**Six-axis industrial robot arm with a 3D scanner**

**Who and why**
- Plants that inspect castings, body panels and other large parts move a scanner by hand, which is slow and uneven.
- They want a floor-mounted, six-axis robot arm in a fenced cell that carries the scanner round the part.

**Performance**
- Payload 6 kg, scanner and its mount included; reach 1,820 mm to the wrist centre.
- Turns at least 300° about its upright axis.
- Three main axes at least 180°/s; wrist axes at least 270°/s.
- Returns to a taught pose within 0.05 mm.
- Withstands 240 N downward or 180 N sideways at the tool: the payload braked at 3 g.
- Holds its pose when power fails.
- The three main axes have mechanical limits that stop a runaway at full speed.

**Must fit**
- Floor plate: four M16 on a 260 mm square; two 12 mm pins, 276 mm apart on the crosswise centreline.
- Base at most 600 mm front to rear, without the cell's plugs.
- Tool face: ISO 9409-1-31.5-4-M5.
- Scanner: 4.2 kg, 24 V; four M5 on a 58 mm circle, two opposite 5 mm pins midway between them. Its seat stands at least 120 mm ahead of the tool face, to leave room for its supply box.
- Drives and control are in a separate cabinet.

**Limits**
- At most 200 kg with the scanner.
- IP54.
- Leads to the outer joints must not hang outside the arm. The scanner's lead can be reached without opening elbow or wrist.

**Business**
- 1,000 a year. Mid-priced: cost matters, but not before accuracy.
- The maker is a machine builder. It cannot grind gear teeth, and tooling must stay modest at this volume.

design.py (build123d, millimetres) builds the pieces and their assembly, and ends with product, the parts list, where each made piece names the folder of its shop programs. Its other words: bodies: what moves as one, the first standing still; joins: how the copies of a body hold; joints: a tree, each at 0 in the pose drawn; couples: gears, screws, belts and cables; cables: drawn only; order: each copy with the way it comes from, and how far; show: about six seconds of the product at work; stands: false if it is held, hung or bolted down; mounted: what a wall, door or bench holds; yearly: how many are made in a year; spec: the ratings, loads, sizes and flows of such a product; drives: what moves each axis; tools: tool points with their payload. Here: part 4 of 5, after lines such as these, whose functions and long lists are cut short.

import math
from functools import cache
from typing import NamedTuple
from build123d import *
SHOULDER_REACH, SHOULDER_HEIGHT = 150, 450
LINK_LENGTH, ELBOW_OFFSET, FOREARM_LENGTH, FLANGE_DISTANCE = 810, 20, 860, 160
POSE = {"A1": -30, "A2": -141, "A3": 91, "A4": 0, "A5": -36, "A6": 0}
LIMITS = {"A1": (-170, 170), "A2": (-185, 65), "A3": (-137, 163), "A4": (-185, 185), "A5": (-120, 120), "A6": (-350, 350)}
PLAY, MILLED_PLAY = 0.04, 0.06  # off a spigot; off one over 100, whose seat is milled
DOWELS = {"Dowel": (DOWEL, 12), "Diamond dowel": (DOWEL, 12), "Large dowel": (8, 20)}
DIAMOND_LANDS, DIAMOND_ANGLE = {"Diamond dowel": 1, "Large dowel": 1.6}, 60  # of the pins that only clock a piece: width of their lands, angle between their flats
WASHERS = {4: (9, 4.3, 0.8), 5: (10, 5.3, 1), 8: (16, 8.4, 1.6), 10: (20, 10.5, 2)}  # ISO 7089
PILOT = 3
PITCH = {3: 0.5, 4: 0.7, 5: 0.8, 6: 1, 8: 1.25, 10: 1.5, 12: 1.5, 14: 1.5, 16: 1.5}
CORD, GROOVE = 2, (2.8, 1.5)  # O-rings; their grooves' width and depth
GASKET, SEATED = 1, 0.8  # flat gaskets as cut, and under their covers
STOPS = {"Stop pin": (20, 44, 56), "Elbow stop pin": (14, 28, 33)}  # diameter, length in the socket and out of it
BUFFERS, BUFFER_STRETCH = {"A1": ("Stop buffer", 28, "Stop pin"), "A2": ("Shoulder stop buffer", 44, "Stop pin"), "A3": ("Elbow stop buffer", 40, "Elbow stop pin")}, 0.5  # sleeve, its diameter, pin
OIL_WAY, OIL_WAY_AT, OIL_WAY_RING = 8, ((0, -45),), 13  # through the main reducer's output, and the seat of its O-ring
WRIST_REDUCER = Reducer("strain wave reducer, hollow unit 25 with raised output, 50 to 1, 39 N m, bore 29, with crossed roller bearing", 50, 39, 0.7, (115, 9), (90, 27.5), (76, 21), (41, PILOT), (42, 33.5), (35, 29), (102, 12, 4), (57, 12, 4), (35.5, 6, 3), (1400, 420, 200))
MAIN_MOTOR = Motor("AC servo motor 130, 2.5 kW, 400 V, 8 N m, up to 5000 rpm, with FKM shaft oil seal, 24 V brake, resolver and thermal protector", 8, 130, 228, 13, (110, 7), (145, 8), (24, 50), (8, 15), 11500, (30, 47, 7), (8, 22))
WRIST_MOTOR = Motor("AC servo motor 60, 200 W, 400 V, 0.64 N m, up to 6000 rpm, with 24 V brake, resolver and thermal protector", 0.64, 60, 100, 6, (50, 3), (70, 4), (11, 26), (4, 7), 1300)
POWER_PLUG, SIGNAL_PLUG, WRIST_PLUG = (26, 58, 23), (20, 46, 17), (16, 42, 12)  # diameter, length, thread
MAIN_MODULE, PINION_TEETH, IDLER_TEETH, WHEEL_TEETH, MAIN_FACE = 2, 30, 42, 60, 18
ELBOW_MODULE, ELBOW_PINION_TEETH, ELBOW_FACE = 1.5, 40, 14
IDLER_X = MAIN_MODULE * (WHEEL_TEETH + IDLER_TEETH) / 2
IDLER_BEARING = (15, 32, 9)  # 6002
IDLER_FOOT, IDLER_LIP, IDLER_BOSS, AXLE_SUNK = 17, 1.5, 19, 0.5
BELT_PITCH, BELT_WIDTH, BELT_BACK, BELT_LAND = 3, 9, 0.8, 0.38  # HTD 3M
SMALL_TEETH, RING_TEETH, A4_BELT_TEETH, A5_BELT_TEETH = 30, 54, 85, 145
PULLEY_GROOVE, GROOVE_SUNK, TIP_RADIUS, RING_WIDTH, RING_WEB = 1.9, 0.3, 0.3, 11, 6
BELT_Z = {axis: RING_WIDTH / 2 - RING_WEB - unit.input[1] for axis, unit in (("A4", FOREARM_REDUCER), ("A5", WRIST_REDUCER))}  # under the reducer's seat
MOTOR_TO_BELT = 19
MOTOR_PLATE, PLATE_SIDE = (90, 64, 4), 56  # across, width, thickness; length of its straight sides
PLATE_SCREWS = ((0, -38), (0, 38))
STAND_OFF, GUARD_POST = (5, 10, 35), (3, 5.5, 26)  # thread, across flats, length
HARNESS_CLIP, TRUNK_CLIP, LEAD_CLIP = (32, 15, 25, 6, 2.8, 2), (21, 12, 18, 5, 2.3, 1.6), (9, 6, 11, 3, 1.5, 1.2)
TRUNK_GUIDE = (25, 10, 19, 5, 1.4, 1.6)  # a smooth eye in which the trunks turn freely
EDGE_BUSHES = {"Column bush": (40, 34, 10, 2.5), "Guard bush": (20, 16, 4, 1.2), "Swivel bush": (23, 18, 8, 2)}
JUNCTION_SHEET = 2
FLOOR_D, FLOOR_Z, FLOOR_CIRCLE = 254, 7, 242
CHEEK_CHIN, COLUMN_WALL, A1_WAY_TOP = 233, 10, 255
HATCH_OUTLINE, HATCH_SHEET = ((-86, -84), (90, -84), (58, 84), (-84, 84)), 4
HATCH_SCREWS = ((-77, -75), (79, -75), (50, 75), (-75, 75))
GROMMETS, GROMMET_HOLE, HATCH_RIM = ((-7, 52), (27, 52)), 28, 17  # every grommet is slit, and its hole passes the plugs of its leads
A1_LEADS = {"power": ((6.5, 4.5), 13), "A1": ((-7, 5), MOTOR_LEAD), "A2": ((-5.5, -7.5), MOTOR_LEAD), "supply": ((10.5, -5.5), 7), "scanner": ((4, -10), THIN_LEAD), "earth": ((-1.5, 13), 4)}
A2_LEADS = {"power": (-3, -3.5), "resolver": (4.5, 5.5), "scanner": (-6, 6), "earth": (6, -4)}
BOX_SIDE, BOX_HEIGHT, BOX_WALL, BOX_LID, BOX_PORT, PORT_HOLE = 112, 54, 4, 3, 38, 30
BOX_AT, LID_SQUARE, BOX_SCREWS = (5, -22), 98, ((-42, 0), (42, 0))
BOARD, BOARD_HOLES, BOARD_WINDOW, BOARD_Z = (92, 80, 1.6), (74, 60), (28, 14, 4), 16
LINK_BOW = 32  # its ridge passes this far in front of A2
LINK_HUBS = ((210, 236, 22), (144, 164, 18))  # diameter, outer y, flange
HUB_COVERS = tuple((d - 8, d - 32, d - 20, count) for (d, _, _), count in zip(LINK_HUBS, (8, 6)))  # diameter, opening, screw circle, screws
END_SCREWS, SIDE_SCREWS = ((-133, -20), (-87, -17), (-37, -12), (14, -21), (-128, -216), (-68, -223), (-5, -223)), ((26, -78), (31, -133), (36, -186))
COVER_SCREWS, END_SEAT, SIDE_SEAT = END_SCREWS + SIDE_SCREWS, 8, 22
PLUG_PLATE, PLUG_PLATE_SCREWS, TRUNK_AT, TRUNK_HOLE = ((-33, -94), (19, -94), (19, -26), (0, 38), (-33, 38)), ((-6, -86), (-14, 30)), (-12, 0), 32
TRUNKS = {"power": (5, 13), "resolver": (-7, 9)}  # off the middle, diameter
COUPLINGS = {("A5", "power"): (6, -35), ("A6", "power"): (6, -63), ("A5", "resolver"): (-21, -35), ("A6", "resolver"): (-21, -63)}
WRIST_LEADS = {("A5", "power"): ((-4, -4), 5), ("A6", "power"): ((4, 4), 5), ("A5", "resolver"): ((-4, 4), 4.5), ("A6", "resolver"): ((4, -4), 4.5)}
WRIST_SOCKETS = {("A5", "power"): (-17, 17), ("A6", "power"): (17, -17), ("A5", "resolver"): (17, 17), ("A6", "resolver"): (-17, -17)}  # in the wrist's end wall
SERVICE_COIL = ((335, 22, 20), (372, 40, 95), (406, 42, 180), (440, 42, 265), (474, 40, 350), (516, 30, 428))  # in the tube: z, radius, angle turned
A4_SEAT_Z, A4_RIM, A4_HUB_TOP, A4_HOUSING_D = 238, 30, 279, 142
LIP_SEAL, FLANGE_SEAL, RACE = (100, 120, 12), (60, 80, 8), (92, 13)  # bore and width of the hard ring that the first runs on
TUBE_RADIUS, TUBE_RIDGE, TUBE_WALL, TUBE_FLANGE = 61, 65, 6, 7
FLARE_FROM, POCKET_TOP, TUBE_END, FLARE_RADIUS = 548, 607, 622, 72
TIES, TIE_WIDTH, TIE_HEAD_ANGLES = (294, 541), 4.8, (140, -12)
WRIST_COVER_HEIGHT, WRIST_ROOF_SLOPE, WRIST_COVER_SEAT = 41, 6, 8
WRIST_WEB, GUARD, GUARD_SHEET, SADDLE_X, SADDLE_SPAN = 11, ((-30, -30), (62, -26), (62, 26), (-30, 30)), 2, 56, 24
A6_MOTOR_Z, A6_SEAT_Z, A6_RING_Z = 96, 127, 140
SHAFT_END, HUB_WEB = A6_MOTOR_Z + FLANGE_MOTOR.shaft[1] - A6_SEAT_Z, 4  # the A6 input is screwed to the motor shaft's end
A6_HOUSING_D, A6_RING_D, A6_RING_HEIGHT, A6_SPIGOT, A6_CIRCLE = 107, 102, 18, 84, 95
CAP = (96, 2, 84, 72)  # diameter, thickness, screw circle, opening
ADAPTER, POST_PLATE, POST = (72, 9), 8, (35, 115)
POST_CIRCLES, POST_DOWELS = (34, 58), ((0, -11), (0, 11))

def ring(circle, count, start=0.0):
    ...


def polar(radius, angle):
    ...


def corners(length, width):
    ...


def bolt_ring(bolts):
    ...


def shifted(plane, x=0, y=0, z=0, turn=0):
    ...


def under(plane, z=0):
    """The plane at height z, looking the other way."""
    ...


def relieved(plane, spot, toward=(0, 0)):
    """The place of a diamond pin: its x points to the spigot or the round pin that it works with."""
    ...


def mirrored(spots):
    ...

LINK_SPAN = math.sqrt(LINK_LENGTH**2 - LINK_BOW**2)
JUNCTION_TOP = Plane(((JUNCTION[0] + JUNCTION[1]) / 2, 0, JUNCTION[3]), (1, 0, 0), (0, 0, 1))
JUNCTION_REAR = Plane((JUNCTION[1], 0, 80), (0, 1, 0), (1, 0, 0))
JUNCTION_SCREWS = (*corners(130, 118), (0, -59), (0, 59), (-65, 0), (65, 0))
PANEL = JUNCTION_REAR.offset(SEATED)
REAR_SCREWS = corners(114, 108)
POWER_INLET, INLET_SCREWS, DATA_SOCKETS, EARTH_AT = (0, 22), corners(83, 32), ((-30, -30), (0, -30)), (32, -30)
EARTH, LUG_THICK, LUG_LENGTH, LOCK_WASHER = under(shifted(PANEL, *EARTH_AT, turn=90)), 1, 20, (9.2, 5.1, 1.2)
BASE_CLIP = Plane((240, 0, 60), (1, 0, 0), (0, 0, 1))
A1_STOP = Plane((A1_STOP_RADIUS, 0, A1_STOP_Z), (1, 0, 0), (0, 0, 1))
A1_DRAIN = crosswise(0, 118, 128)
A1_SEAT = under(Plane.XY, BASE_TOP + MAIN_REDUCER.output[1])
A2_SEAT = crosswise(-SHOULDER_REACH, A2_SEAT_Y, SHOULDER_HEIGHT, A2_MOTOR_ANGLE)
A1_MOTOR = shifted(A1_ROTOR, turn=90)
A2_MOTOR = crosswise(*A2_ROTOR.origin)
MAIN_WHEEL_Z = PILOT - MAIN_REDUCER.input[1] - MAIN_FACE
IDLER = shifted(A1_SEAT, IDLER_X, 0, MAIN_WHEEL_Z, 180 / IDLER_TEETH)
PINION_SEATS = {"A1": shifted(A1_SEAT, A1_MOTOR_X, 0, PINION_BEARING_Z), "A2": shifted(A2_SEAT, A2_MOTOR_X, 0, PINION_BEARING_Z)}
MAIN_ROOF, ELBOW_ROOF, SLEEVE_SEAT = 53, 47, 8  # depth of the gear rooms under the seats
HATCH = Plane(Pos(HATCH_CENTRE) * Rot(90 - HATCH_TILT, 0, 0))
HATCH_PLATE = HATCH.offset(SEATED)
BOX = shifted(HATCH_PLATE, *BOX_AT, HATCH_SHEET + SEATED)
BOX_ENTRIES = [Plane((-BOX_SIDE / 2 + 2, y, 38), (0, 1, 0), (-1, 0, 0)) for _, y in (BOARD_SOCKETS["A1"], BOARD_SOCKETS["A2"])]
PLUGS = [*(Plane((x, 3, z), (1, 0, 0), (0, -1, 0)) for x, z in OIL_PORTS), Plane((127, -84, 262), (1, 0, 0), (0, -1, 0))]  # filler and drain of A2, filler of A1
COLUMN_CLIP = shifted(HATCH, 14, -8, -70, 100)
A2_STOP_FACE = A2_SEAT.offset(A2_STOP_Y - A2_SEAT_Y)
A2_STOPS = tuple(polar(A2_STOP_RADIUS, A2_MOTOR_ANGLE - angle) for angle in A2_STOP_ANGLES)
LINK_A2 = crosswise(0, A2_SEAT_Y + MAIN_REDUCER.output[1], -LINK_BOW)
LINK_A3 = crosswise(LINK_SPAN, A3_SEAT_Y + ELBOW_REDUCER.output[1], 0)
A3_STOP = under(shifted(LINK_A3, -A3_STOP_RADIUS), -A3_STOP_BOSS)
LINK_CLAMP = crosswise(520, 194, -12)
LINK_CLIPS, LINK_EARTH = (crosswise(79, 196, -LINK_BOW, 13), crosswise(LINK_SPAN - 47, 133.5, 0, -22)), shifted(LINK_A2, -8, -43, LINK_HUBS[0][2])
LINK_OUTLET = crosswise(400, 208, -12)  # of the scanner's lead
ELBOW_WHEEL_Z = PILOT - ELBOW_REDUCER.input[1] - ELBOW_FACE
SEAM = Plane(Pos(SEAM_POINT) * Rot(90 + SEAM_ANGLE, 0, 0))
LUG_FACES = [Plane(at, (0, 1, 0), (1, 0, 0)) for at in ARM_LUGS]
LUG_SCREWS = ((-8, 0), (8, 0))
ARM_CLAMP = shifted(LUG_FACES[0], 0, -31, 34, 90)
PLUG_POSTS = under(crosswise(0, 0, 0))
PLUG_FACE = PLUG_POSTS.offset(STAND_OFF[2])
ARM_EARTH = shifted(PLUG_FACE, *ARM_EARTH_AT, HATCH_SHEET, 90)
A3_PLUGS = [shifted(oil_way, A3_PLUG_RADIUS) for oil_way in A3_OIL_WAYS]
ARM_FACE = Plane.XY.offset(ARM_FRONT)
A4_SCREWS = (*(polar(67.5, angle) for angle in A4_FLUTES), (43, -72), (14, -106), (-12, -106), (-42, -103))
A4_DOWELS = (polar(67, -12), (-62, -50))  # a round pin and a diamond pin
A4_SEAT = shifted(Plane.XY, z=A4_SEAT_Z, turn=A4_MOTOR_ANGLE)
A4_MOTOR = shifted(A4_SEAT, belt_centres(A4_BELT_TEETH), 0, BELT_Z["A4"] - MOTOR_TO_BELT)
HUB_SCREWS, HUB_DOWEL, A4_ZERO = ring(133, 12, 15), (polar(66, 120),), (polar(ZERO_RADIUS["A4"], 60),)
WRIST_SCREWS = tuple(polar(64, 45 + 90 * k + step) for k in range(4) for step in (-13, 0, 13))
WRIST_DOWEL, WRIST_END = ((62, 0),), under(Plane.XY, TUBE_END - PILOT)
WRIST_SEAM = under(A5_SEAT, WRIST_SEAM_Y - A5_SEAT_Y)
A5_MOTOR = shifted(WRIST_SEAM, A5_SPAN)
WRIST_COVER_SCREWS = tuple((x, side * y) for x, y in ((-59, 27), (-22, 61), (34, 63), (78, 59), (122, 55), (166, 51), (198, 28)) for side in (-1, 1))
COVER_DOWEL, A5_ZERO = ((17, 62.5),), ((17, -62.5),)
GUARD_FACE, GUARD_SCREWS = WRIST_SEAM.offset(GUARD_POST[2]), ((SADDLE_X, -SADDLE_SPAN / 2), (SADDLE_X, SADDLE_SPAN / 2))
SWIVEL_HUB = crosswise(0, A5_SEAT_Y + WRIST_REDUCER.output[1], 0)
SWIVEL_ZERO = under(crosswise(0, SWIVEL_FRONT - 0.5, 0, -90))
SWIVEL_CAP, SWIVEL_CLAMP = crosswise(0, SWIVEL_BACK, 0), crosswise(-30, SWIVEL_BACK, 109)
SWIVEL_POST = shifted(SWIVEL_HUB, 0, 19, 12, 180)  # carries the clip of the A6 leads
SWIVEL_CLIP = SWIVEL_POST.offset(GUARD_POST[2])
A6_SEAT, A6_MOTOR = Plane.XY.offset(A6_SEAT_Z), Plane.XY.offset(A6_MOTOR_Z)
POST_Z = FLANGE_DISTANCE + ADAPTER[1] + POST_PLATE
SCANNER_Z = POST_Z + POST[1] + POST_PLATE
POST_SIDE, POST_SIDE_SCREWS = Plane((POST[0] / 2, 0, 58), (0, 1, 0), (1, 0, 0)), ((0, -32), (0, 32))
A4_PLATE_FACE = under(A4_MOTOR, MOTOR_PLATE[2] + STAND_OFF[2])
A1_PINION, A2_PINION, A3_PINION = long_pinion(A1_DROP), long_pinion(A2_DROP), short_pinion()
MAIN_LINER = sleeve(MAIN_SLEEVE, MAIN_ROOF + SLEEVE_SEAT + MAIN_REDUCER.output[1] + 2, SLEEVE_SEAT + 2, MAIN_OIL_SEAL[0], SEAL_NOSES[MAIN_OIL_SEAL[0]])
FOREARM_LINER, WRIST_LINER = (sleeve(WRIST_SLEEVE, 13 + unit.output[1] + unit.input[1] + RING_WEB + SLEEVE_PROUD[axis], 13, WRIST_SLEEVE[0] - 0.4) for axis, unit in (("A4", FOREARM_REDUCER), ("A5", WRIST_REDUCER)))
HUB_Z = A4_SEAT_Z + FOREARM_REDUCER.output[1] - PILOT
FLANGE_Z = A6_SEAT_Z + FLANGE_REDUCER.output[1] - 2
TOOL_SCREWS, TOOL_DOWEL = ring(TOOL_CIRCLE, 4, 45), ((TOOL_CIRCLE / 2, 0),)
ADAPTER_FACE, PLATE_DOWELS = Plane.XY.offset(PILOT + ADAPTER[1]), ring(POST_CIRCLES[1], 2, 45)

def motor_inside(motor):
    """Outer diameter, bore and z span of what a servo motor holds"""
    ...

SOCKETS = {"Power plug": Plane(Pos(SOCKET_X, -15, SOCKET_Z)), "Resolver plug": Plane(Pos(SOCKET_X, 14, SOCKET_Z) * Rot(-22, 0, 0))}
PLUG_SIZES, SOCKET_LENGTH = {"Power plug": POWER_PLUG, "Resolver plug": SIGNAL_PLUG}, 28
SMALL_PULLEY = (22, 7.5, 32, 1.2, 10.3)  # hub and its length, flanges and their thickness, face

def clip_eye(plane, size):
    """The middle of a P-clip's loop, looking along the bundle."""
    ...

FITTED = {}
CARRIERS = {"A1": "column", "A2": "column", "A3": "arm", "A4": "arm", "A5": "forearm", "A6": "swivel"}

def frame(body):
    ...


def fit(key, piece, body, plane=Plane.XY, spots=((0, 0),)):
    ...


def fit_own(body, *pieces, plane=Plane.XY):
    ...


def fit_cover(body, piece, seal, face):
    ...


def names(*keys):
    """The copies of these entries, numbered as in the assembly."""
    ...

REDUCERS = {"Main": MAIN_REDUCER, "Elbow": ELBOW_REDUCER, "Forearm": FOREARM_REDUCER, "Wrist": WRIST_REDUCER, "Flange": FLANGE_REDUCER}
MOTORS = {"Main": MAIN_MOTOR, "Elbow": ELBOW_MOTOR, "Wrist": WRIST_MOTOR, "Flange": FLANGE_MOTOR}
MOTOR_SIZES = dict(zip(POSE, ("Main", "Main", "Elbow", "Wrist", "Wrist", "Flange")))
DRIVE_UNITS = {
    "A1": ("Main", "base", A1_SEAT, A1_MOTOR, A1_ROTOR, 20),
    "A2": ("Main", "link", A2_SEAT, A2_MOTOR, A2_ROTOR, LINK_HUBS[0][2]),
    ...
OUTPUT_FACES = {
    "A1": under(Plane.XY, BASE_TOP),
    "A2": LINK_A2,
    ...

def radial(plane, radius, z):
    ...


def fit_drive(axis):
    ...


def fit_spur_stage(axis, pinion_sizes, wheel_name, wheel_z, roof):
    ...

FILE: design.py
def fit_belt_stage(axis, shoulder):
    size, driven, seat, _, rotor, _ = DRIVE_UNITS[axis]
    carrier, pulley_z = CARRIERS[axis], MOTOR_TO_BELT - SMALL_PULLEY[1] - SMALL_PULLEY[3] - SMALL_PULLEY[4] / 2
    fit(f"{axis} plate", "Motor plate", carrier, rotor)
    fit(f"{axis} pulley", "Motor pulley", f"{axis} rotor", rotor.offset(pulley_z))
    fit(f"{axis} set screw", "Set screw M4x4", f"{axis} rotor", radial(rotor, WRIST_MOTOR.key[1] + 4, pulley_z + SMALL_PULLEY[1] / 2))
    fit(f"{axis} belt", f"{axis} belt", carrier, seat.offset(BELT_Z[axis]))
    fit(f"{axis} wheel", "Ring pulley", f"{axis} input", seat.offset(BELT_Z[axis] - RING_WIDTH / 2))
    fit(f"{axis} wheel screws", "Screw M3x8", f"{axis} input", under(seat, BELT_Z[axis] - RING_WIDTH / 2 + 3), bolt_ring(WRIST_REDUCER.input_bolts))
    fit(f"{axis} seal", "Wrist lip seal", carrier, under(seat, A4_RIM))  # greased, its lip toward the dirt
    fit(f"{axis} race", "Seal race", driven, shoulder)
    fit(f"{axis} sleeve", f"{size} cable sleeve", driven, under(OUTPUT_FACES[axis], WRIST_LINER.outside[0][1]))


def fit_earth(body, face):
    """A stud through a plate, with the lug on this face."""
    fit(f"{body} stud", "Earth stud", body, under(face, -HATCH_SHEET))
    fit(f"{body} lug", "Earth lug", body, face)
    fit(f"{body} lock washer", "Earth lock washer", body, face.offset(LUG_THICK))
    fit(f"{body} nut", "Earth nut", body, face.offset(LUG_THICK + LOCK_WASHER[2]))


def fit_stops(axis, body, plane, spots=((0, 0),)):
    buffer, _, pin = BUFFERS[axis]
    fit(f"{axis} buffers", buffer, body, plane, spots)
    fit(f"{axis} stop pins", pin, body, plane.offset(-STOPS[pin][1]), spots)


def via(body, *points):
    return [(body, Vector(*point[:3]), Vector(*point[3:]) if point[3:] else None) for point in points]


def through_clip(body, seat, size, sense=1):
    eye = clip_eye(seat, size)
    return [(body, eye.offset(sense * end * size[1] / 2).origin, eye.z_dir * sense) for end in (-1, 1)]


def bundle(across, *runs):
    """Sections of a bundle that is laid through the runs without twist: a body and a plane for each. across: x of the last."""
    sections = []
    for body, point, heading in [station for run in runs for station in run][::-1]:
        place = Plane(frame(body) * Plane(point, z_dir=heading).location)
        if sections:
            mitre = (sections[0][1].z_dir + place.z_dir).normalized()
            across -= mitre * 2 * across.dot(mitre)
        sections.insert(0, (body, Plane(place.origin, across, place.z_dir)))
    return [(body, Plane(frame(body).inverse() * plane.location)) for body, plane in sections]


# The harness takes up A1 in a loop round the inside of the base, and A2 in one in the column's cheek
A1_BUNDLE = bundle(
    clip_eye(COLUMN_CLIP, HARNESS_CLIP).x_dir,
    through_clip("base", BASE_CLIP, HARNESS_CLIP, -1),
    via("base", (125, -24, 44, -1, -0.1, -0.2), (-6, -72, 32, -1, 0, 0), (-80, 4, 36, 0, 1, 0.1), (-42, 58, 52, 1, 0.1, 0.4), (0, 24, 84, 0.1, -1, 1), (0, 0, 138, 0, 0, 1)),
    via("column", (0, 0, 252, 0, 0, 1)),
    through_clip("column", COLUMN_CLIP, HARNESS_CLIP),
)
A2_BUNDLE = bundle(
    Vector(1, 0, 0),
    via("column", (-160, 28, 360, -1, 0, 0), (-192, 28, 360, -1, 0, 0), (-237, 27, 405, 0, 0, 1), (-190, 26, SHOULDER_HEIGHT, 1, 0, 0), (3 - SHOULDER_REACH, 67, SHOULDER_HEIGHT, 0, 1, 0)),
    via("link", (0, 160, -LINK_BOW, 0, 1, 0)),
)

fit_own("base", "Base")
fit("drain plug", "Oil plug", "base", A1_DRAIN)
fit_cover("base", "Base cover", "Base gasket", JUNCTION_TOP)
fit_cover("base", "Connector plate", "Connector gasket", JUNCTION_REAR)
fit_own("base", "Power inlet", plane=shifted(PANEL, *POWER_INLET, HATCH_SHEET))
fit_own("base", "Floor plate", plane=under(Plane.XY, FLOOR_Z))
fit("floor screws", "Screw M4x8", "base", under(Plane.XY, FLOOR_Z - JUNCTION_SHEET), ring(FLOOR_CIRCLE, 6, 30))
fit("base cover screws", "Screw M5x10", "base", JUNCTION_TOP.offset(SEATED + JUNCTION_SHEET), JUNCTION_SCREWS)
fit("connector plate screws", "Screw M5x12", "base", PANEL.offset(HATCH_SHEET), REAR_SCREWS)
fit_earth("base", EARTH)
fit_own("base", "Harness clip", plane=BASE_CLIP)
fit("harness clip screw", "Screw M6x10", "base", BASE_CLIP.offset(HARNESS_CLIP[-1]))
fit("base insert", "Harness insert", "base", A1_BUNDLE[0][1].offset(HARNESS_CLIP[1] / 2))
fit("inlet screws", "Screw M4x8", "base", shifted(PANEL, *POWER_INLET, HATCH_SHEET + 4), INLET_SCREWS)
fit("data sockets", "Data socket", "base", PANEL.offset(HATCH_SHEET), DATA_SOCKETS)
fit("socket nuts", "Socket nut", "base", under(PANEL), mirrored(DATA_SOCKETS))

fit_own("column", "Column")
fit_cover("column", "Column plate", "Column gasket", HATCH)
fit_cover("column", "Converter box", "Box gasket", BOX.offset(-SEATED))
fit_own("column", "Converter board", plane=BOX.offset(BOARD_Z))
fit_cover("column", "Converter lid", "Lid gasket", BOX.offset(BOX_HEIGHT))
fit_own("column", "Idler axle", plane=under(shifted(A1_SEAT, IDLER_X), -AXLE_SUNK))
fit_own("A1 idler", "Idler gear", plane=IDLER)
for row in (0, 1):
    fit(f"inner ring {row}", "Idler bearing inner ring", "column", IDLER.offset(IDLER_LIP + row * IDLER_BEARING[2]))
    fit(f"outer ring {row}", "Idler bearing outer ring", "A1 idler", IDLER.offset(IDLER_LIP + row * IDLER_BEARING[2]))
    fit(f"box grommet {row}", "Lead grommet", "column", Plane(BOX.location * BOX_ENTRIES[row].offset(-HATCH_SHEET).location))
for row, port in enumerate(PLUGS):
    fit(f"oil plug {row}", "Oil plug", "column", port)
fit("column clip", "Harness clip", "column", COLUMN_CLIP)
fit("column clip screw", "Screw M6x12", "column", COLUMN_CLIP.offset(HARNESS_CLIP[-1]))
fit("column insert", "Harness insert", "column", A1_BUNDLE[-1][1].offset(-HARNESS_CLIP[1] / 2))
fit("A1 lower bush", "Column bush", "column", A1_SEAT.offset(MAIN_LINER.outside[-1][1] - MAIN_ROOF - SLEEVE_SEAT))
fit("A1 upper bush", "Column bush", "column", Plane.XY.offset(A1_WAY_TOP))
fit("A2 inner bush", "Column bush", "column", under(A2_SEAT, -MAIN_ROOF - COLUMN_WALL))
fit("hatch screws", "Screw M5x12", "column", HATCH_PLATE.offset(HATCH_SHEET), HATCH_SCREWS)
fit("grommets", "Grommet", "column", HATCH_PLATE, GROMMETS)
fit("port grommet", "Port grommet", "column", HATCH_PLATE, (BOX_AT,))
fit("box screws", "Screw M4x10", "column", BOX.offset(5), BOX_SCREWS)
fit("board screws", "Screw M4x8", "column", BOX.offset(BOARD_Z + BOARD[2]), corners(*BOARD_HOLES))
fit("lid screws", "Screw M4x12", "column", BOX.offset(BOX_HEIGHT + SEATED + BOX_LID), corners(LID_SQUARE, LID_SQUARE))
for joint, motor_pad in (("A1", A1_MOTOR), ("A2", A2_MOTOR)):
    for plug_name, motor_socket in SOCKETS.items():
        fit(f"{joint} {plug_name}", plug_name, "column", Plane(motor_pad.location * motor_socket.offset(SOCKET_LENGTH).location))

fit_own("link", "Link arm")
fit_own("link", "A2 cable bush", plane=LINK_A2.offset(3))
fit_own("link", "A3 cable bush", plane=LINK_A3.offset(3))

fit("link grommet", "Lead grommet", "link", LINK_OUTLET.offset(-HATCH_SHEET))
for joint, hub_sizes, cover_sizes in zip(("A2", "A3"), LINK_HUBS, HUB_COVERS):
    hub_rim = OUTPUT_FACES[joint].offset(hub_sizes[1] - OUTPUT_FACES[joint].origin.Y)
    fit_cover("link", f"{joint} cover", f"{joint} gasket", hub_rim)
    fit(f"{joint} cover screws", "Screw M4x8", "link", hub_rim.offset(SEATED + CAP[1]), ring(*cover_sizes[2:]))
fit("link clamp", "Conduit clamp", "link", LINK_CLAMP)
fit("link clamp stud", "Stud", "link", LINK_CLAMP.offset(9))
fit("link lug", "Earth lug", "link", LINK_EARTH)
fit("link lock washer", "Earth lock washer", "link", LINK_EARTH.offset(LUG_THICK))
fit("link earth screw", "Screw M5x10", "link", LINK_EARTH.offset(LUG_THICK + LOCK_WASHER[2]))
for clip_name, clip_seat, clip_size in zip(("Trunk clip", "Trunk guide"), LINK_CLIPS, (TRUNK_CLIP, TRUNK_GUIDE)):
    fit_own("link", clip_name, plane=clip_seat)
    fit(f"{clip_name} screw", "Screw M5x8", "link", clip_seat.offset(clip_size[-1]))

fit_own("arm", "Arm housing", "A4 housing")
fit_cover("arm", "Arm cover", "Arm gasket", SEAM)
fit_own("arm", "Plug plate", plane=PLUG_FACE)
fit_earth("arm", ARM_EARTH)
fit("plug posts", "Stand off", "arm", PLUG_POSTS, PLUG_PLATE_SCREWS)
fit("trunk grommet", "Trunk grommet", "arm", PLUG_FACE, (TRUNK_AT,))
for lead_kind in TRUNKS:
    coupling_spots = [COUPLINGS[joint, lead_kind] for joint in ("A5", "A6")]
    fit(f"{lead_kind} couplings", f"Wrist {lead_kind} socket", "arm", PLUG_FACE.offset(HATCH_SHEET), coupling_spots)
    fit(f"{lead_kind} plugs", f"Wrist {lead_kind} plug", "arm", PLUG_FACE.offset(HATCH_SHEET + 4), coupling_spots)
fit("coupling nuts", "Socket nut", "arm", under(PLUG_FACE), mirrored(COUPLINGS.values()))
fit_own("arm", "Conduit bracket", plane=LUG_FACES[0])
for row, port in enumerate(A3_PLUGS):
    fit(f"A3 oil plug {row}", "Oil plug", "arm", port)
fit("cover end screws", "Screw M5x16", "arm", SEAM.offset(SEATED + END_SEAT), END_SCREWS)
fit("cover side screws", "Screw M5x30", "arm", SEAM.offset(SEATED + SIDE_SEAT), SIDE_SCREWS)
fit("plug plate screws", "Screw M5x12", "arm", PLUG_FACE.offset(HATCH_SHEET), PLUG_PLATE_SCREWS)
fit("A4 housing screws", "Screw M5x20", "arm", ARM_FACE.offset(12), A4_SCREWS)
fit("A4 housing dowel", "Dowel", "arm", ARM_FACE.offset(-6), A4_DOWELS[:1])
fit("A4 housing diamond", "Diamond dowel", "arm", relieved(ARM_FACE.offset(-6), A4_DOWELS[1], A4_DOWELS[0]))
fit("A4 posts", "Stand off", "arm", A4_PLATE_FACE, PLATE_SCREWS)
fit("A4 plate screws", "Screw M5x12", "arm", under(A4_MOTOR), PLATE_SCREWS)
fit("bracket screws", "Screw M5x30", "arm", LUG_FACES[0].offset(22), LUG_SCREWS)
fit("arm clamp", "Conduit clamp", "arm", ARM_CLAMP)
fit("arm clamp screw", "Screw M6x25", "arm", under(ARM_CLAMP, -18))

fit_own("forearm", "Forearm tube", "Wrist body")
fit_own("forearm", "A4 hub", plane=A4_SEAT.offset(HUB_Z - A4_SEAT_Z))
fit_cover("forearm", "Wrist cover", "Wrist gasket", WRIST_SEAM)
fit("tube washers", "Washer M4", "forearm", Plane.XY.offset(A4_HUB_TOP + TUBE_FLANGE), HUB_SCREWS)
fit("tube screws", "Screw M4x16", "forearm", Plane.XY.offset(A4_HUB_TOP + TUBE_FLANGE + WASHERS[4][2]), HUB_SCREWS)
fit("wrist washers", "Washer M5", "forearm", under(Plane.XY, POCKET_TOP), WRIST_SCREWS)
fit("wrist screws", "Screw M5x25", "forearm", under(Plane.XY, POCKET_TOP - WASHERS[5][2]), WRIST_SCREWS)
fit("wrist dowel", "Dowel", "forearm", Plane.XY.offset(TUBE_END - 6), WRIST_DOWEL)
fit("cover dowel", "Dowel", "forearm", WRIST_SEAM.offset(-6), COVER_DOWEL)
fit("hub dowel", "Diamond dowel", "forearm", relieved(Plane.XY.offset(A4_HUB_TOP - 6), *HUB_DOWEL))
for lead_kind in TRUNKS:
    socket_spots = mirrored(WRIST_SOCKETS[joint, lead_kind] for joint in ("A5", "A6"))
    fit(f"wrist {lead_kind} sockets", f"Wrist {lead_kind} socket", "forearm", WRIST_END, socket_spots)
    fit(f"wrist {lead_kind} plugs", f"Wrist {lead_kind} plug", "forearm", WRIST_END.offset(4), socket_spots)
fit("guard posts", "Guard post", "forearm", WRIST_SEAM, GUARD_SCREWS)
fit_own("forearm", "Belt guard", plane=GUARD_FACE)
fit_own("forearm", "Guard bush", plane=GUARD_FACE.offset(GUARD_SHEET))
fit_own("forearm", "Lead saddle", plane=shifted(GUARD_FACE, SADDLE_X, 0, GUARD_SHEET))
fit("guard screws", "Screw M3x10", "forearm", GUARD_FACE.offset(GUARD_SHEET + 1.5), GUARD_SCREWS)
fit("wrist cover screws", "Screw M4x16", "forearm", WRIST_SEAM.offset(SEATED + WRIST_COVER_SEAT), WRIST_COVER_SCREWS)
fit("A5 plate screws", "Screw M5x12", "forearm", A5_MOTOR.offset(MOTOR_PLATE[2]), PLATE_SCREWS)
fit_own("forearm", "Cable tie", plane=Plane.XY.offset(TIES[0]))
fit_own("forearm", "Conduit tie", plane=Plane.XY.offset(TIES[1]))

fit_own("swivel", "Swivel housing")
fit_own("swivel", "Swivel bush", plane=SWIVEL_HUB.offset(WRIST_LINER.outside[0][1]))
fit("clip post", "Guard post", "swivel", SWIVEL_POST)
fit_own("swivel", "Lead clip", plane=SWIVEL_CLIP)
fit("lead clip screw", "Screw M3x8", "swivel", SWIVEL_CLIP.offset(LEAD_CLIP[-1]))
fit_cover("swivel", "Swivel cap", "Swivel gasket", SWIVEL_CAP)
fit_own("swivel", "A6 housing", plane=A6_MOTOR)
fit_own("swivel", "A6 ring", plane=Plane.XY.offset(A6_RING_Z - 2))
fit_own("swivel", "Flange lip seal", plane=Plane.XY.offset(A6_RING_Z + 8))
fit("swivel clamp", "Conduit clamp", "swivel", SWIVEL_CLAMP)
fit("swivel clamp stud", "Stud", "swivel", SWIVEL_CLAMP.offset(9))
fit("shaft screw", "Screw M3x10", "A6 input", A6_SEAT.offset(SHAFT_END + HUB_WEB))
fit("cap screws", "Screw M4x8", "swivel", SWIVEL_CAP.offset(SEATED + CAP[1]), ring(CAP[2], 6))
fit("ring screws", "Screw M4x30", "swivel", Plane.XY.offset(A6_RING_Z + A6_RING_HEIGHT - 11), ring(A6_CIRCLE, 12))

POST_FOOT, POST_HEAD = under(Plane.XY, POST_Z), Plane.XY.offset(POST_Z + POST[1])
INTERFACE = Plane(Pos(0, 0, POST_Z) * POST_SIDE.location)
fit_own("flange", "Tool flange", plane=Plane.XY.offset(FLANGE_Z))
fit_own("flange", "Tool adapter", plane=Plane.XY.offset(FLANGE_DISTANCE - PILOT))
fit_own("flange", "Tool post", plane=Plane.XY.offset(POST_Z))
fit_own("flange", "Scanner", plane=Plane.XY.offset(SCANNER_Z))
fit_own("flange", "Interface box", plane=INTERFACE)
fit("tool dowel", "Diamond dowel", "flange", relieved(under(Plane.XY, FLANGE_DISTANCE + 6), *TOOL_DOWEL))
fit("adapter screws", "Screw M5x12", "flange", Plane.XY.offset(FLANGE_DISTANCE + ADAPTER[1] - 5.5), TOOL_SCREWS)
for end, post_end in (("foot", POST_FOOT), ("head", POST_HEAD)):
    fit(f"post {end}", "Post plate", "flange", post_end)
    fit(f"{end} inner dowels", "Dowel", "flange", under(post_end, 6), POST_DOWELS)
    fit(f"{end} outer dowels", "Dowel", "flange", post_end.offset(POST_PLATE - 6), PLATE_DOWELS)
    fit(f"{end} inner screws", "Screw M5x12", "flange", post_end.offset(POST_PLATE - 5.5), ring(POST_CIRCLES[0], 4, 45))
    fit(f"{end} outer screws", "Screw M5x16", "flange", under(post_end), ring(POST_CIRCLES[1], 4))
fit("interface screws", "Screw M4x16", "flange", INTERFACE.offset(9), POST_SIDE_SCREWS)

for joint in DRIVE_UNITS:
    fit_drive(joint)
fit_spur_stage("A1", A1_PINION, "Main wheel", MAIN_WHEEL_Z, MAIN_ROOF)
fit_spur_stage("A2", A2_PINION, "Main wheel", MAIN_WHEEL_Z, MAIN_ROOF)
fit_spur_stage("A3", A3_PINION, "A3 wheel", ELBOW_WHEEL_Z, ELBOW_ROOF)
fit_belt_stage("A4", under(Plane.XY, HUB_Z + RACE[1]))
fit_belt_stage("A5", SWIVEL_ZERO)
fit_stops("A1", "base", A1_STOP)
fit_stops("A2", "column", A2_STOP_FACE, A2_STOPS)
fit_stops("A3", "link", A3_STOP)


# Order of assembly

def way(key, sense=1):
    """The z of an entry's first copy."""
    return list(Plane(FITTED[key][2][0]).z_dir * sense)


def put(*keys, sense=1, travel=40):
    """A step for each entry, which comes in along its own z."""
    return [{"put": names(key), "from": way(key, sense), "travel": travel} for key in keys]


def put_from_side(key, travel):
    """A ring of screws or washers under an overhang: each comes in from outside the ring."""
    places = FITTED[key][2]
    centre = sum((place.position for place in places), Vector()) / len(places)
    return [{"put": [name], "path": [way(key, travel), list((place.position - centre).normalized() * 150)]} for name, place in zip(names(key), places)]


def group(name, steps, along, sense=1, travel=80):
    return [{"group": name, "steps": steps}, {"put": ["@" + name], "from": way(along, sense), "travel": travel}]


def first(*keys):
    return [{"put": names(*keys)}]


def reducer_unit(axis):
    return first(f"{axis} case", f"{axis} output", f"{axis} input")


def motor_unit(axis):
    return first(*(f"{axis} {part}" for part in ("motor", "rotor", "shaft seal", *motor_inside(MAIN_MOTOR)) if f"{axis} {part}" in FITTED))


def reducer_steps(axis):
    sealed = put(f"{axis} case ring", sense=-1) if f"{axis} case ring" in FITTED else []
    return group(f"{axis} reducer", reducer_unit(axis) + sealed + put(f"{axis} wheel", sense=-1) + put(f"{axis} wheel screws"), f"{axis} case", travel=120) + put(f"{axis} case screws")


def geared_motor_steps(axis):
    steps = motor_unit(axis) + put(f"{axis} motor ring", travel=60)
    if axis in PINION_SEATS:
        bearing = {"put": names(f"{axis} inner ring", f"{axis} outer ring"), "from": way(f"{axis} pinion", -1), "travel": 100}
        steps += group(f"{axis} pinion", first(f"{axis} pinion") + [bearing], f"{axis} pinion", travel=60) + put(f"{axis} end washer", f"{axis} end screw", travel=100)
    else:
        steps += put(f"{axis} pinion", f"{axis} set screw", travel=60)
    return group(f"{axis} motor", steps, f"{axis} motor", -1, 150) + put(f"{axis} motor screws", travel=30)


def belt_steps(axis):
    steps = motor_unit(axis) + put(f"{axis} plate", f"{axis} pulley") + put(f"{axis} motor screws", f"{axis} set screw", travel=14)
    # the slack belt goes over the free end of the motor's pulley, which at A4 stands 13 clear of the housing; the plate then slides out to tension it
    return group(f"{axis} motor", steps, f"{axis} plate screws", travel=120) + put(f"{axis} plate screws") + put(f"{axis} belt", sense=-1, travel=14)


def post_plate_steps(end):
    return group(f"post {end}", first(f"post {end}") + put(f"{end} inner dowels", f"{end} outer dowels"), f"post {end}") + put(f"{end} inner screws")


def through_hatch(what, *moves):
    """From its place by these moves to the middle of the cable room, and out by the hatch."""
    return [{"put": what, "path": [*moves, list(HATCH.z_dir * 120)]}]


def order():
    idler = first("Idler gear") + [{"put": names(f"inner ring {k}", f"outer ring {k}"), "from": way("Idler gear"), "travel": 25} for k in (0, 1)]
    column = first("Column") + [{"group": "idler", "steps": idler}, {"put": ["@idler"], "path": [[0, 0, -2], [-64, 0, 0], [0, 0, -90]]}] + put("Idler axle", sense=-1, travel=90)
    column += put("A1 sleeve", "A2 sleeve", travel=90) + reducer_steps("A1") + reducer_steps("A2") + put("A1 oil seal", "A2 oil seal")
    connectors = first("Connector plate") + put("Power inlet", "inlet screws", "data sockets", "socket nuts", "base stud", "base lug", "base lock washer", "base nut")
    converter = first("Column plate") + put("grommets", "port grommet", "Box gasket", "Converter box", "box grommet 0", "box grommet 1", "box screws", travel=60)
    a4_unit = first("A4 housing") + reducer_steps("A4") + put("A4 seal", sense=-1) + put("A4 posts") + belt_steps("A4")
    elbow = first("Arm housing") + put("A3 sleeve", travel=80) + reducer_steps("A3") + put("A3 oil seal", "A3 oil plug 0", "A3 oil plug 1", "plug posts", travel=120) + geared_motor_steps("A3")
    elbow += group("couplings", first("Plug plate") + put("power couplings", "resolver couplings", "coupling nuts", "trunk grommet", "arm stud", "arm lug", "arm lock washer", "arm nut"), "Plug plate", travel=120) + put("plug plate screws")
    elbow += put("A4 housing dowel", "A4 housing diamond") + group("A4 unit", a4_unit, "A4 housing", travel=140) + put("A4 housing screws", travel=70)
    a6_unit = first("A6 housing") + [{**reducer_unit("A6")[0], "from": way("A6 case"), "travel": 50}] + put("A6 case screws")
    a6_unit += [{**motor_unit("A6")[0], "from": way("A6 motor", -1), "travel": 40}] + put("A6 motor screws", travel=14) + put("shaft screw", "Tool flange", "A6 output screws")
    # the A5 motor is plugged to its leads outside the window and lowered in after them; the finished wrist is plugged to the forearm's leads, drawn out of the tube
    wrist = first("Wrist body") + reducer_steps("A5") + put("A5 seal", sense=-1) + put("wrist power sockets", "wrist resolver sockets") + belt_steps("A5")
    wrist += group("swivel", first("Swivel housing") + put("A5 sleeve", "A5 race", "A5 dowel", travel=90), "A5 case", travel=140) + put("A5 output screws", "Swivel bush", "clip post", travel=110)
    wrist += put("guard posts", "Belt guard", "Guard bush", "Lead saddle", "guard screws")
    wrist += group("A6 unit", a6_unit, "A6 housing", travel=130) + put("A6 ring", "ring screws", "Flange lip seal") + put("Lead clip", "lead clip screw", travel=80)
    wrist += put("Swivel gasket", "Swivel cap", "cap screws", "cover dowel", "Wrist gasket", "Wrist cover", "wrist cover screws", "wrist power plugs", "wrist resolver plugs")
    return [
        *first("Base"),
        *put("A1 stop pins", "A1 buffers", "A1 dowel", "A1 way ring", "drain plug", travel=60),
        *group("column", column, "Column"),
        *put("A1 output screws"),
        *geared_motor_steps("A1"),
        *geared_motor_steps("A2"),
        *put(*(f"oil plug {row}" for row in range(len(PLUGS))), "A2 stop pins", "A2 buffers", travel=60),
        *group("link", first("Link arm") + put("A2 cable bush", "A3 cable bush", "A3 stop pins", "A3 buffers", "A2 dowel", "A3 dowel", "A2 way ring", "link clamp stud", "link clamp", travel=60), "A2 output"),
        *put("A2 washers", "A2 output screws", travel=90),
        *group("elbow", elbow, "A3 output", -1),
        *put("A3 washers", "A3 output screws", travel=80),
        *group("hub", first("A4 hub") + put("A4 sleeve", "A4 race", "A4 dowel", "hub dowel", travel=100), "A4 hub", travel=100),
        *put("A4 washers", "A4 output screws", "Forearm tube"),
        *put_from_side("tube washers", 4),
        *put_from_side("tube screws", 19),
        *put("wrist dowel"),
        *group("wrist", wrist, "Wrist body"),
        *put_from_side("wrist washers", 4),
        *put_from_side("wrist screws", 26),
        *put("A1 lower bush", travel=150),
        *through_hatch(names("A1 upper bush"), [0, 0, 36], [-20, 0, 0], [-30, 0, 50]),
        *through_hatch(names("A2 inner bush"), [0, -22, 0], [80, 0, -100]),
        *put("link lug", "link lock washer", "link earth screw", "Trunk clip", "Trunk clip screw", "Trunk guide", "Trunk guide screw", travel=70),
        *put("link grommet", "A2 gasket", "A2 cover", "A2 cover screws", "A3 gasket", "A3 cover", "A3 cover screws", "power plugs", "resolver plugs"),
        {"group": "column clip", "steps": first("column clip") + put("column insert")},
        *through_hatch(["@column clip"], list(HATCH.z_dir * 4), [-25, 0, 0]),
        *group("base clip", first("Harness clip") + put("base insert"), "Harness clip", travel=110),
        *put("column clip screw", "harness clip screw", "Connector gasket", travel=110),
        *group("connectors", connectors, "Connector plate"),
        *put("connector plate screws", "Base gasket", "Base cover", "base cover screws", "Floor plate", "floor screws", "Column gasket"),
        *group("converter", converter, "Column plate", travel=40),
        *put("hatch screws", "Converter board", "board screws", "Lid gasket", "Converter lid", "lid screws"),
        *put(*(f"{axis} {plug}" for axis in ("A1", "A2") for plug in SOCKETS), travel=15),
        *put("Arm gasket", "Arm cover", "cover end screws", "cover side screws", travel=130),
        *group("adapter", first("Tool adapter") + put("tool dowel"), "Tool adapter"),
        *put("adapter screws"),
        *group("post", first("Tool post") + post_plate_steps("foot"), "Tool post"),
        *put("foot outer screws"),
        *post_plate_steps("head"),
        *put("Scanner"),
        *put_from_side("head outer screws", 20),
        *put("Interface box", "interface screws"),
        *group("holder", first("Conduit bracket") + put("arm clamp", "arm clamp screw"), "Conduit bracket"),
        *put("bracket screws", "swivel clamp stud", "swivel clamp"),
        {"put": names("Cable tie", "Conduit tie"), "in_place": "tied"},
    ]


# Pieces

ORANGE, BLACK = "#f2650c paint", "#1b1b1d paint"
CASTING, BAR, GEAR_STEEL, SHEET = "aluminium A356", "aluminium 6061-T6", "alloy steel 42CrMo4", "mild steel S235"
MADE = {
    ("cast iron", BLACK): ("Base",),
    (CASTING, ORANGE): ("Column", "Link arm", "Arm housing", "Arm cover", "A4 housing", "Forearm tube", "Wrist body", "Wrist cover", "Swivel housing"),
    (CASTING, BLACK): ("Converter box",),
    (SHEET, BLACK): ("Base cover", "Floor plate", "Converter lid"),
    (SHEET, "zinc steel"): ("Connector plate", "Column plate", "Motor plate", "Plug plate", "Belt guard"),
    (SHEET, ORANGE): ("Swivel cap", "A2 cover", "A3 cover"),
    (GEAR_STEEL, "steel"): ("A1 pinion", "A2 pinion", "A3 pinion", "Main wheel", "A3 wheel", "Idler gear", "Idler axle"),
    ("steel C45", "blackened steel"): ("Main cable sleeve", "Elbow cable sleeve"),
    ("stainless steel 420", "steel"): ("Seal race",),
    ("alloy steel 42CrMo4", "blackened steel"): ("Tool flange", *STOPS),
    (BAR, ORANGE): ("A4 hub", "A6 housing"),
    (BAR, "aluminium"): ("Ring pulley", "Conduit bracket", "Forearm cable sleeve", "Wrist cable sleeve"),
    (BAR, BLACK): ("A6 ring", "Tool adapter", "Post plate", "Tool post"),
    ("FR4", "green plastic"): ("Converter board",),
    ("rubber NBR", "black rubber"): tuple(piece for piece in FITTED if piece.endswith("gasket")),
}


def bought(name, material, finish, grams, threads=(), **more):
    return {"bought": name, "material": material, "finish": finish, "grams": grams, **({"threads": list(threads)} if threads else {}), **more}


def threaded(plane, d, depth, spots=((0, 0),), male=False, pitch=None):
    return [{"male": male, "d": d, "pitch": pitch or PITCH[d], "from": list(plane.from_local_coords((*spot, 0))), "to": list(plane.from_local_coords((*spot, -depth)))} for spot in spots]

def pieces():
    table = {name: {"folder": name.lower().replace(" ", "_"), "material": material, "finish": finish} for (material, finish), kind in MADE.items() for name in kind}
    for size, unit in REDUCERS.items():
        outputs = threaded(Plane.XY.offset(unit.output[1]), unit.output_bolts[2], 2 * unit.output_bolts[2], bolt_ring(unit.output_bolts))
        inputs = threaded(under(Plane.XY, -unit.input[1]), unit.input_bolts[2], 2 * unit.input_bolts[2], bolt_ring(unit.input_bolts))
        table[f"{size} reducer case"] = bought(unit.name, "alloy steel", {"Main": BLACK, "Elbow": ORANGE}.get(size, "grey steel"), unit.grams[0])
        table[f"{size} reducer output"] = bought(unit.name, "bearing steel", "bright steel", unit.grams[1], outputs)
        table[f"{size} reducer input"] = bought(unit.name, "alloy steel", "bright steel", unit.grams[2], inputs)
    sockets = [thread for name, socket in SOCKETS.items() for thread in threaded(under(socket, SOCKET_LENGTH), PLUG_SIZES[name][2], 9, male=True, pitch=1)]
    shares = {"case": ("aluminium", BLACK, 0.28), "stator": ("electrical steel", "copper", 0.38), "rotor": ("steel", "bright steel", 0.2), "bearing": ("bearing steel", "bright steel", 0.015), "brake": ("steel", "grey steel", 0.09), "resolver": ("steel", "brass", 0.02)}
    for size, motor in MOTORS.items():
        for part, (material, finish, share) in shares.items():
            table[f"{size} motor {part}"] = bought(motor.name, material, finish, round(share * motor.grams))
        if motor.seal:
            table[f"{size} motor seal"] = bought(motor.name, "rubber FKM", "black rubber", 12)
        if motor.centre:
            table[f"{size} motor rotor"]["threads"] = threaded(Plane.XY.offset(motor.shaft[1]), *motor.centre)
    for piece, boss in (("Link arm", LINK_CLAMP), ("Swivel housing", SWIVEL_CLAMP)):
        table[piece]["threads"] = threaded(boss, 6, 13)
    table["Main motor case"]["threads"] = sockets
    for piece, (thread, flats, length), grams in (("Stand off", STAND_OFF, 23), ("Guard post", GUARD_POST, 5)):
        ends = threaded(Plane.XY, thread, thread + 3, male=True) + threaded(Plane.XY.offset(length), thread, 2 * thread + 2)
        table[piece] = bought(f"hexagon stand-off M{thread} x {length}, male and female, {flats} across flats", "steel", "zinc steel", grams, ends)
    for kind, rating in (("power", "M-coded, 5 pins and earth, 630 V, 8 A"), ("resolver", "A-coded, shielded, 8 pins, 30 V, 2 A")):
        ends = threaded(Plane.XY, 16, 11, male=True) + threaded(under(Plane.XY, 4), WRIST_PLUG[2], 9, male=True, pitch=1)
        table[f"Wrist {kind} socket"] = bought(f"circular panel socket M12 with moulded-on lead, {rating}", "brass", "nickel", 20, ends)
        table[f"Wrist {kind} plug"] = bought(f"circular plug M12, {rating}", "brass", "nickel", 25, threaded(under(Plane.XY), WRIST_PLUG[2], 10, pitch=1))
    for size in ("Main", "Elbow"):
        for part, seat in (("case", REDUCERS[size].body[0]), ("spigot", MOTORS[size].spigot[0])):
            table[f"{size} {part} O ring"] = {"bought": f"ORING {seat - 2 * GROOVE[1]:g}x{CORD}", "material": "rubber NBR"}
    for piece, _, _ in FITTED.values():
        if "crew M" in piece:
            table[piece] = {"bought": ("ISO4026 " if piece.startswith("Set") else "ISO4762 ") + piece.split()[-1]}
    for axis, teeth in (("A4", A4_BELT_TEETH), ("A5", A5_BELT_TEETH)):
        table[f"{axis} belt"] = bought(f"timing belt round-tooth 3 mm, 9 wide, endless, {teeth * BELT_PITCH} long, {teeth} teeth", "rubber", "black rubber", round(0.06 * teeth), flexible=True)
    for (piece, land), grams in zip(DIAMOND_LANDS.items(), (1.4, 6.2)):
        d, length = DOWELS[piece]
        table[piece] = bought(f"diamond dowel pin {d} m6 x {length}, hardened and ground steel, head {d - PLAY:g} with lands of {land}", "steel", "bright steel", grams)
    return table | {
        "Power plug": bought("circular power plug M23, 6 pins, 630 V, 28 A", "brass", "nickel", 130, threaded(under(Plane.XY), POWER_PLUG[2], 10, pitch=1)),
        "Resolver plug": bought("circular signal plug M17, 12 pins, 60 V, 3 A", "brass", "nickel", 60, threaded(under(Plane.XY), SIGNAL_PLUG[2], 10, pitch=1)),
        "Motor pulley": bought("timing pulley HTD 3M, 30 teeth, 9 mm belt, bore 11, keyway", "aluminium 6061", "aluminium", 22, threaded(radial(Plane.XY, SMALL_PULLEY[0] / 2, SMALL_PULLEY[1] / 2), 4, 4)),
        "Wrist lip seal": bought("rotary shaft seal 100 x 120 x 12, type A, nbr", "rubber", "black rubber", 91),
        "Main oil seal": bought("rotary shaft seal 45 x 62 x 8, type A, nbr", "rubber", "black rubber", 25),
        "Elbow oil seal": bought("rotary shaft seal 30 x 47 x 7, type A, nbr", "rubber", "black rubber", 16),
        "Flange lip seal": bought("rotary shaft seal 60 x 80 x 8, type A, nbr", "rubber", "black rubber", 38),
        "Idler bearing inner ring": {"bought": "BEARING 6002"},
        "Idler bearing outer ring": {"bought": "BEARING 6002"},
        "Pinion bearing inner ring": {"bought": "BEARING 6008"},
        "Pinion bearing outer ring": {"bought": "BEARING 6008"},
        "Shaft end washer": bought("shaft end washer 30 x 8.4 x 4, steel", "steel", "bright steel", 20),
        **{f"Washer M{thread}": {"bought": f"ISO7089 M{thread}"} for thread in WASHERS},
        "Oil way O ring": {"bought": f"ORING {OIL_WAY_RING - 2 * GROOVE[1]:g}x{CORD}", "material": "rubber NBR"},
        "Dowel": {"bought": "ISO2338 5x12"},
        "Earth stud": {"bought": "ISO4762 M5x12"},
        "Earth nut": {"bought": "ISO4032 M5"},
        "Earth lug": bought("crimped earth lug for M5, 4 mm2, tinned", "copper", "nickel", 2),
        "Earth lock washer": bought("serrated lock washer for M5", "spring steel", "zinc steel", 0.4),
        "Port grommet": bought("slit rubber cable bushing for two leads of 7 and 9 mm, 30 mm hole, 4 mm panel", "rubber", "black rubber", 6),
        "Trunk grommet": bought("slit rubber cable bushing for two leads of 9 and 13 mm, 32 mm hole, 4 mm panel", "rubber", "black rubber", 6),
        **{piece: bought(f"slit polyurethane cable bushing with flange and rounded mouth, {hole} x {bore} x {length}", "TPU", "black rubber", round(hole * length / 60)) for piece, (hole, bore, length, _) in EDGE_BUSHES.items()},
        "Harness insert": bought("slit rubber multi-hole insert for six leads of 4 to 13 mm, 32 mm clamp", "rubber", "black rubber", 9),
        "Lead saddle": bought("twin cable saddle for two leads to 5 mm, two M3 holes", "PA6", "black plastic", 1),
        "Harness clip": bought("rubber-lined steel cable clamp with a long tab, for 32 mm, 15 wide, M6", "zinc steel", "black rubber", 18),
        "Trunk clip": bought("rubber-lined steel cable clamp with a long tab, for 21 mm, 12 wide, M5", "zinc steel", "black rubber", 11),
        "Trunk guide": bought("nylon P-clip with rounded edges, for 25 mm, 10 wide, M5", "PA6", "black plastic", 2),
        "Lead clip": bought("nylon P-clip with rounded edges, for 9 mm, 6 wide, M3", "PA6", "black plastic", 0.6),
        "A2 cable bush": bought("rubber cable bushing 54 x 42 x 14", "rubber", "black rubber", 12),
        "A3 cable bush": bought("rubber cable bushing 36 x 28 x 11", "rubber", "black rubber", 5),
        "Stud": {"bought": "ROD M6x20"},
        **{piece: bought(f"polyurethane buffer sleeve {d} x {STOPS[pin][0] - BUFFER_STRETCH} x {STOPS[pin][2] - 1}, 92 Shore A", "TPU", "black plastic", grams) for (piece, d, pin), grams in zip(BUFFERS.values(), (21, 80, 43))},
        "Oil plug": bought("screw plug DIN908 M14x1.5 with captive seal, steel, hexagon socket 6", "mild steel S235", ORANGE, 18, threaded(Plane.XY, 14, 12, male=True)),
        "Grommet": bought("slit rubber grommet for an 11 mm lead, 28 mm hole, 4 mm panel", "rubber", "black rubber", 5),
        "Lead grommet": bought("slit rubber grommet for a 6 mm lead, 22 mm bore", "rubber", "black rubber", 4),
        "Power inlet": bought("heavy-duty modular bulkhead connector size 10B with flange gasket, 30 pins and earth, 500 V, 16 A", "aluminium", "grey paint", 210),
        "Data socket": bought("shielded data panel socket, 8 pins, keyed, 30 V, 2 A", "brass", "nickel", 20, threaded(Plane.XY, 16, 11, male=True)),
        "Socket nut": bought("panel nut M16x1.5, 19 across flats", "brass", "nickel", 4, threaded(under(Plane.XY), 16, 4)),
        "Conduit clamp": bought("hinged conduit holder for 34 mm corrugated hose, M6 insert", "PA6", "black plastic", 45, threaded(under(Plane.XY), 6, 10)),
        "Cable tie": bought("cable tie 4.8 x 450, nylon, 220 N", "PA6", "black plastic", 3, flexible=True),
        "Conduit tie": bought("double-loop cable tie 4.8 wide with stand-off, nylon, 220 N", "PA6", "black plastic", 6, flexible=True),
        "Interface box": bought("scanner interface box 24 V 2 W", "aluminium", BLACK, 140),
        "Scanner": bought("structured-light 3D scanner with two cameras, 24 V 40 W", "ABS", "#26272b plastic", 4200, threaded(under(Plane.XY), 5, 10, ring(POST_CIRCLES[1], 4))),
    }


# Joints, gearing and drives

def hinge(name, on, moves, key, sense=1, **more):
    return {"name": name, "type": "hinge", "on": on, "moves": moves, "at": list(FITTED[key][2][0].position), "axis": way(key, sense), **more}


LINKS = ("base", "column", "link", "arm", "forearm", "swivel", "flange")
SENSE = {"A1": -1, "A2": -1, "A3": -1, "A4": 1, "A5": -1, "A6": 1}
STAGES = {"Main": WHEEL_TEETH / PINION_TEETH, "Elbow": WHEEL_TEETH / ELBOW_PINION_TEETH, "Forearm": RING_TEETH / SMALL_TEETH, "Wrist": RING_TEETH / SMALL_TEETH, "Flange": 1}
# the inverters' limits: N m, degrees a second
PEAKS = {"A1": (1000, 220), "A2": (1400, 210), "A3": (500, 270), "A4": (98, 380), "A5": (98, 310), "A6": (33, 490)}


def drive(axis):
    """Rated at what the motor gives through its gearing, or at what the reducer bears if that is less."""
    size, (peak, speed) = DRIVE_UNITS[axis][0], PEAKS[axis]
    reducer = REDUCERS[size]
    geared = MOTORS[MOTOR_SIZES[axis]].torque * STAGES[size] * reducer.ratio * reducer.efficiency
    return {"joint": axis, "by": names(f"{axis} stator", f"{axis} rotor"), "rated": min(math.floor(geared), reducer.torque), "peak": peak, "speed": speed, "brake": True}


def joints():
    axes = [hinge(axis, on, moves, f"{axis} case", SENSE[axis], range=[limit - POSE[axis] for limit in LIMITS[axis]]) for axis, on, moves in zip(POSE, LINKS, LINKS[1:])]
    shafts = [hinge(f"{axis} {shaft}", CARRIERS[axis], f"{axis} {shaft}", f"{axis} {shaft}", SENSE[axis] * (-1 if (axis, shaft) == ("A5", "rotor") else 1)) for axis in POSE for shaft in ("input", "rotor") if (axis, shaft) != ("A6", "rotor")]
    return [*axes, *shafts, hinge("A1 idler", "column", "A1 idler", "inner ring 1", SENSE["A1"])]


def couples():
    # A1 and A3 carry their own reducer's case round a standing output
    units = [{"follows": f"{axis} input", "drive": axis, "ratio": REDUCERS[unit[0]].ratio * (1 if axis in ("A1", "A3") else -1), "between": names(f"{axis} input", f"{axis} output"), "unit": True} for axis, unit in DRIVE_UNITS.items()]
    return units + [
        {"follows": "A1 idler", "drive": "A1 input", "ratio": -WHEEL_TEETH / IDLER_TEETH, "between": names("Idler gear", "A1 wheel")},
        {"follows": "A1 rotor", "drive": "A1 idler", "ratio": -IDLER_TEETH / PINION_TEETH, "between": names("A1 pinion", "Idler gear")},
        {"follows": "A2 rotor", "drive": "A2 input", "ratio": -WHEEL_TEETH / PINION_TEETH, "between": names("A2 pinion", "A2 wheel")},
        {"follows": "A3 rotor", "drive": "A3 input", "ratio": -WHEEL_TEETH / ELBOW_PINION_TEETH, "between": names("A3 pinion", "A3 wheel")},
        *({"follows": f"{axis} rotor", "drive": f"{axis} input", "between": names(f"{axis} pulley", f"{axis} wheel"), "belt": f"{axis} belt-1"} for axis in ("A4", "A5")),
    ]


def joins():
    pressed = {
        "Base": ("A1 stop pins", "A1 dowel"),
        "Column": ("A1 sleeve", "A2 sleeve", "Idler axle", "A2 stop pins", "A1 upper bush", "A2 inner bush"),
        "A1 sleeve": ("A1 lower bush",),
        "Harness clip": ("base insert",),
        "column clip": ("column insert",),
        "Column plate": ("grommets", "port grommet"),
        "Converter box": ("box grommet 0", "box grommet 1"),
        "Idler gear": ("outer ring 0", "outer ring 1"),
        **{f"{axis} pinion": (f"{axis} inner ring",) for axis in PINION_SEATS},
        "Link arm": ("A2 cable bush", "A3 cable bush", "A2 dowel", "A3 dowel", "A3 stop pins", "link grommet"),
        "Arm housing": ("A3 sleeve", "A4 housing dowel", "A4 housing diamond"),
        "Plug plate": ("trunk grommet",),
        "A4 housing": ("A4 seal",),
        "A4 hub": ("A4 sleeve", "A4 race", "A4 dowel", "hub dowel"),
        "Forearm tube": ("wrist dowel",),
        "Wrist body": ("A5 seal", "cover dowel"),
        "Belt guard": ("Guard bush",),
        "Swivel housing": ("A5 sleeve", "A5 race", "A5 dowel"),
        "A5 sleeve": ("Swivel bush",),
        **{f"post {end}": (f"{end} inner dowels", f"{end} outer dowels") for end in ("foot", "head")},
        "A6 ring": ("Flange lip seal",),
        "Tool adapter": ("tool dowel",),
        **{f"{axis} output": (f"{axis} oil seal",) for axis in ("A1", "A2", "A3")},
    }
    sleeves = [[*pair, "press"] for axis in BUFFERS for pair in zip(names(f"{axis} buffers"), names(f"{axis} stop pins"))]
    return [[name, *names(host), "press"] for host, keys in pressed.items() for name in names(*keys)] + sleeves + [[name, "Forearm tube-1", "tie"] for name in names("Cable tie", "Conduit tie")]


# Cables

def along(body, plane, spot, *heights):
    """Points of a straight run along a plane's z."""
    heading = plane.z_dir * math.copysign(1, heights[-1] - heights[0])
    return [(body, plane.from_local_coords((*spot, z)), heading) for z in heights]


def abreast(sections, spot):
    """One lead's run in a bundle."""
    return [(body, plane.from_local_coords(spot), plane.z_dir) for body, plane in sections]


def cable(d, *runs, finish="black rubber"):
    """A cable through the runs' points; where no heading is given it follows its neighbours."""
    stations = [station for run in runs for station in run]
    points = [Plane(frame(body)).from_local_coords(point) for body, point, _ in stations]
    legs = [(b - a).normalized() for a, b in zip(points, points[1:])]
    through = []
    for (body, local, heading), point, before, after in zip(stations, points, legs[:1] + legs, legs + legs[-1:]):
        heading = before + after if heading is None else Plane(frame(body)).from_local_coords(local + heading) - point
        through.append([body, list(point), list(heading.normalized())])
    return {"d": d, "finish": finish, "through": through}


def from_base(socket, depth, lead):
    """From the back of a connector through the base's clip and A1 to the column's clip."""
    return via("base", (*PANEL.from_local_coords((*socket, -depth)), -1, 0, 0)) + abreast(A1_BUNDLE, A1_LEADS[lead][0])


def through_shoulder(lead):
    """Round the cable room and through A2 into the link's hub."""
    return abreast(A2_BUNDLE, A2_LEADS[lead])


def trunk(kind, side):
    """From its grip in the link's lower hub to that in the plug plate: all this length takes up the twist of A3."""
    z, (bore, d) = 6 * side, TRUNKS[kind]
    lower, upper = ([("link", eye.from_local_coords((0, side * (d / 2 - 11))), eye.z_dir)] for eye in map(clip_eye, LINK_CLIPS, (TRUNK_CLIP, TRUNK_GUIDE)))
    inside = lower + via("link", (200, 192, z + 6, 1, -0.15, 0.1), (400, 166, z + 16, 1, -0.12, 0), (600, 146, z + 20, 1, -0.08, 0), (722, 140, z + 22, 1, 0, 0)) + upper + via("link", (LINK_SPAN, 105, bore, 0, -1, 0))
    return inside + via("arm", (-ELBOW_OFFSET, 10, bore, 0, -1, 0)) + along("arm", PLUG_FACE, (TRUNK_AT[0], bore), -2, HATCH_SHEET + 2)


def from_trunk(kind):
    """Where a trunk parts into its four leads."""
    return [("arm", PLUG_FACE.from_local_coords((TRUNK_AT[0], TRUNKS[kind][0], HATCH_SHEET + 2)), PLUG_FACE.z_dir)]


def loop(body, plane, start, end, height):
    """Half a circle from one spot of a plane to another, which begins at that height."""
    start, end = (plane.from_local_coords((*spot, height)) for spot in (start, end))
    crown = (start + end) / 2 + plane.z_dir * (end - start).length / 2
    return [(body, start, plane.z_dir), (body, crown, end - start), (body, end, -plane.z_dir)]


def into_wrist(axis, kind):
    """From the back of its coupling, past the trunks and through A4, and in a coil to its plug on the wrist."""
    (u, v), (x, y) = COUPLINGS[axis, kind], WRIST_LEADS[axis, kind][0]
    lane = (12 if kind == "power" else 3), (-12 if axis == "A5" else -4)
    past = along("arm", PLUG_FACE, (u, v), HATCH_SHEET - 11, -20)[:1] + via("arm", (*lane, v + (20 if kind == "power" else 38), 0, 0, 1), (*lane, 45, 0, 0, 1), (x, y, 150, 0, 0, 1), (x, y, 195, 0, 0, 1))
    coil = [(*polar(radius, math.degrees(math.atan2(y, x)) - turn), z) for z, radius, turn in SERVICE_COIL]
    return past + via("forearm", (x, y, 285, 0, 0, 1), *coil, (*WRIST_SOCKETS[axis, kind], WRIST_END.origin.Z - 4 - WRIST_PLUG[1], 0, 0, 1))


def from_wrist_socket(axis, kind):
    return via("forearm", (*WRIST_SOCKETS[axis, kind], WRIST_END.origin.Z + WRIST_WEB, 0, 0, 1))


def to_a5_motor(kind, side):
    """In a loop beside the motor, long enough to plug it outside the window."""
    slack = via("forearm", (side * 42, 2, 680, 0, -0.1, 1), (side * 43, 0, 704, 0, 0, 1), (side * 40, 20, 724, -side * 0.3, 1, 0), (side * 30, 38, 704, -side * 0.4, 0.2, -1))
    return from_wrist_socket("A5", kind) + slack + behind_socket("A5", side)
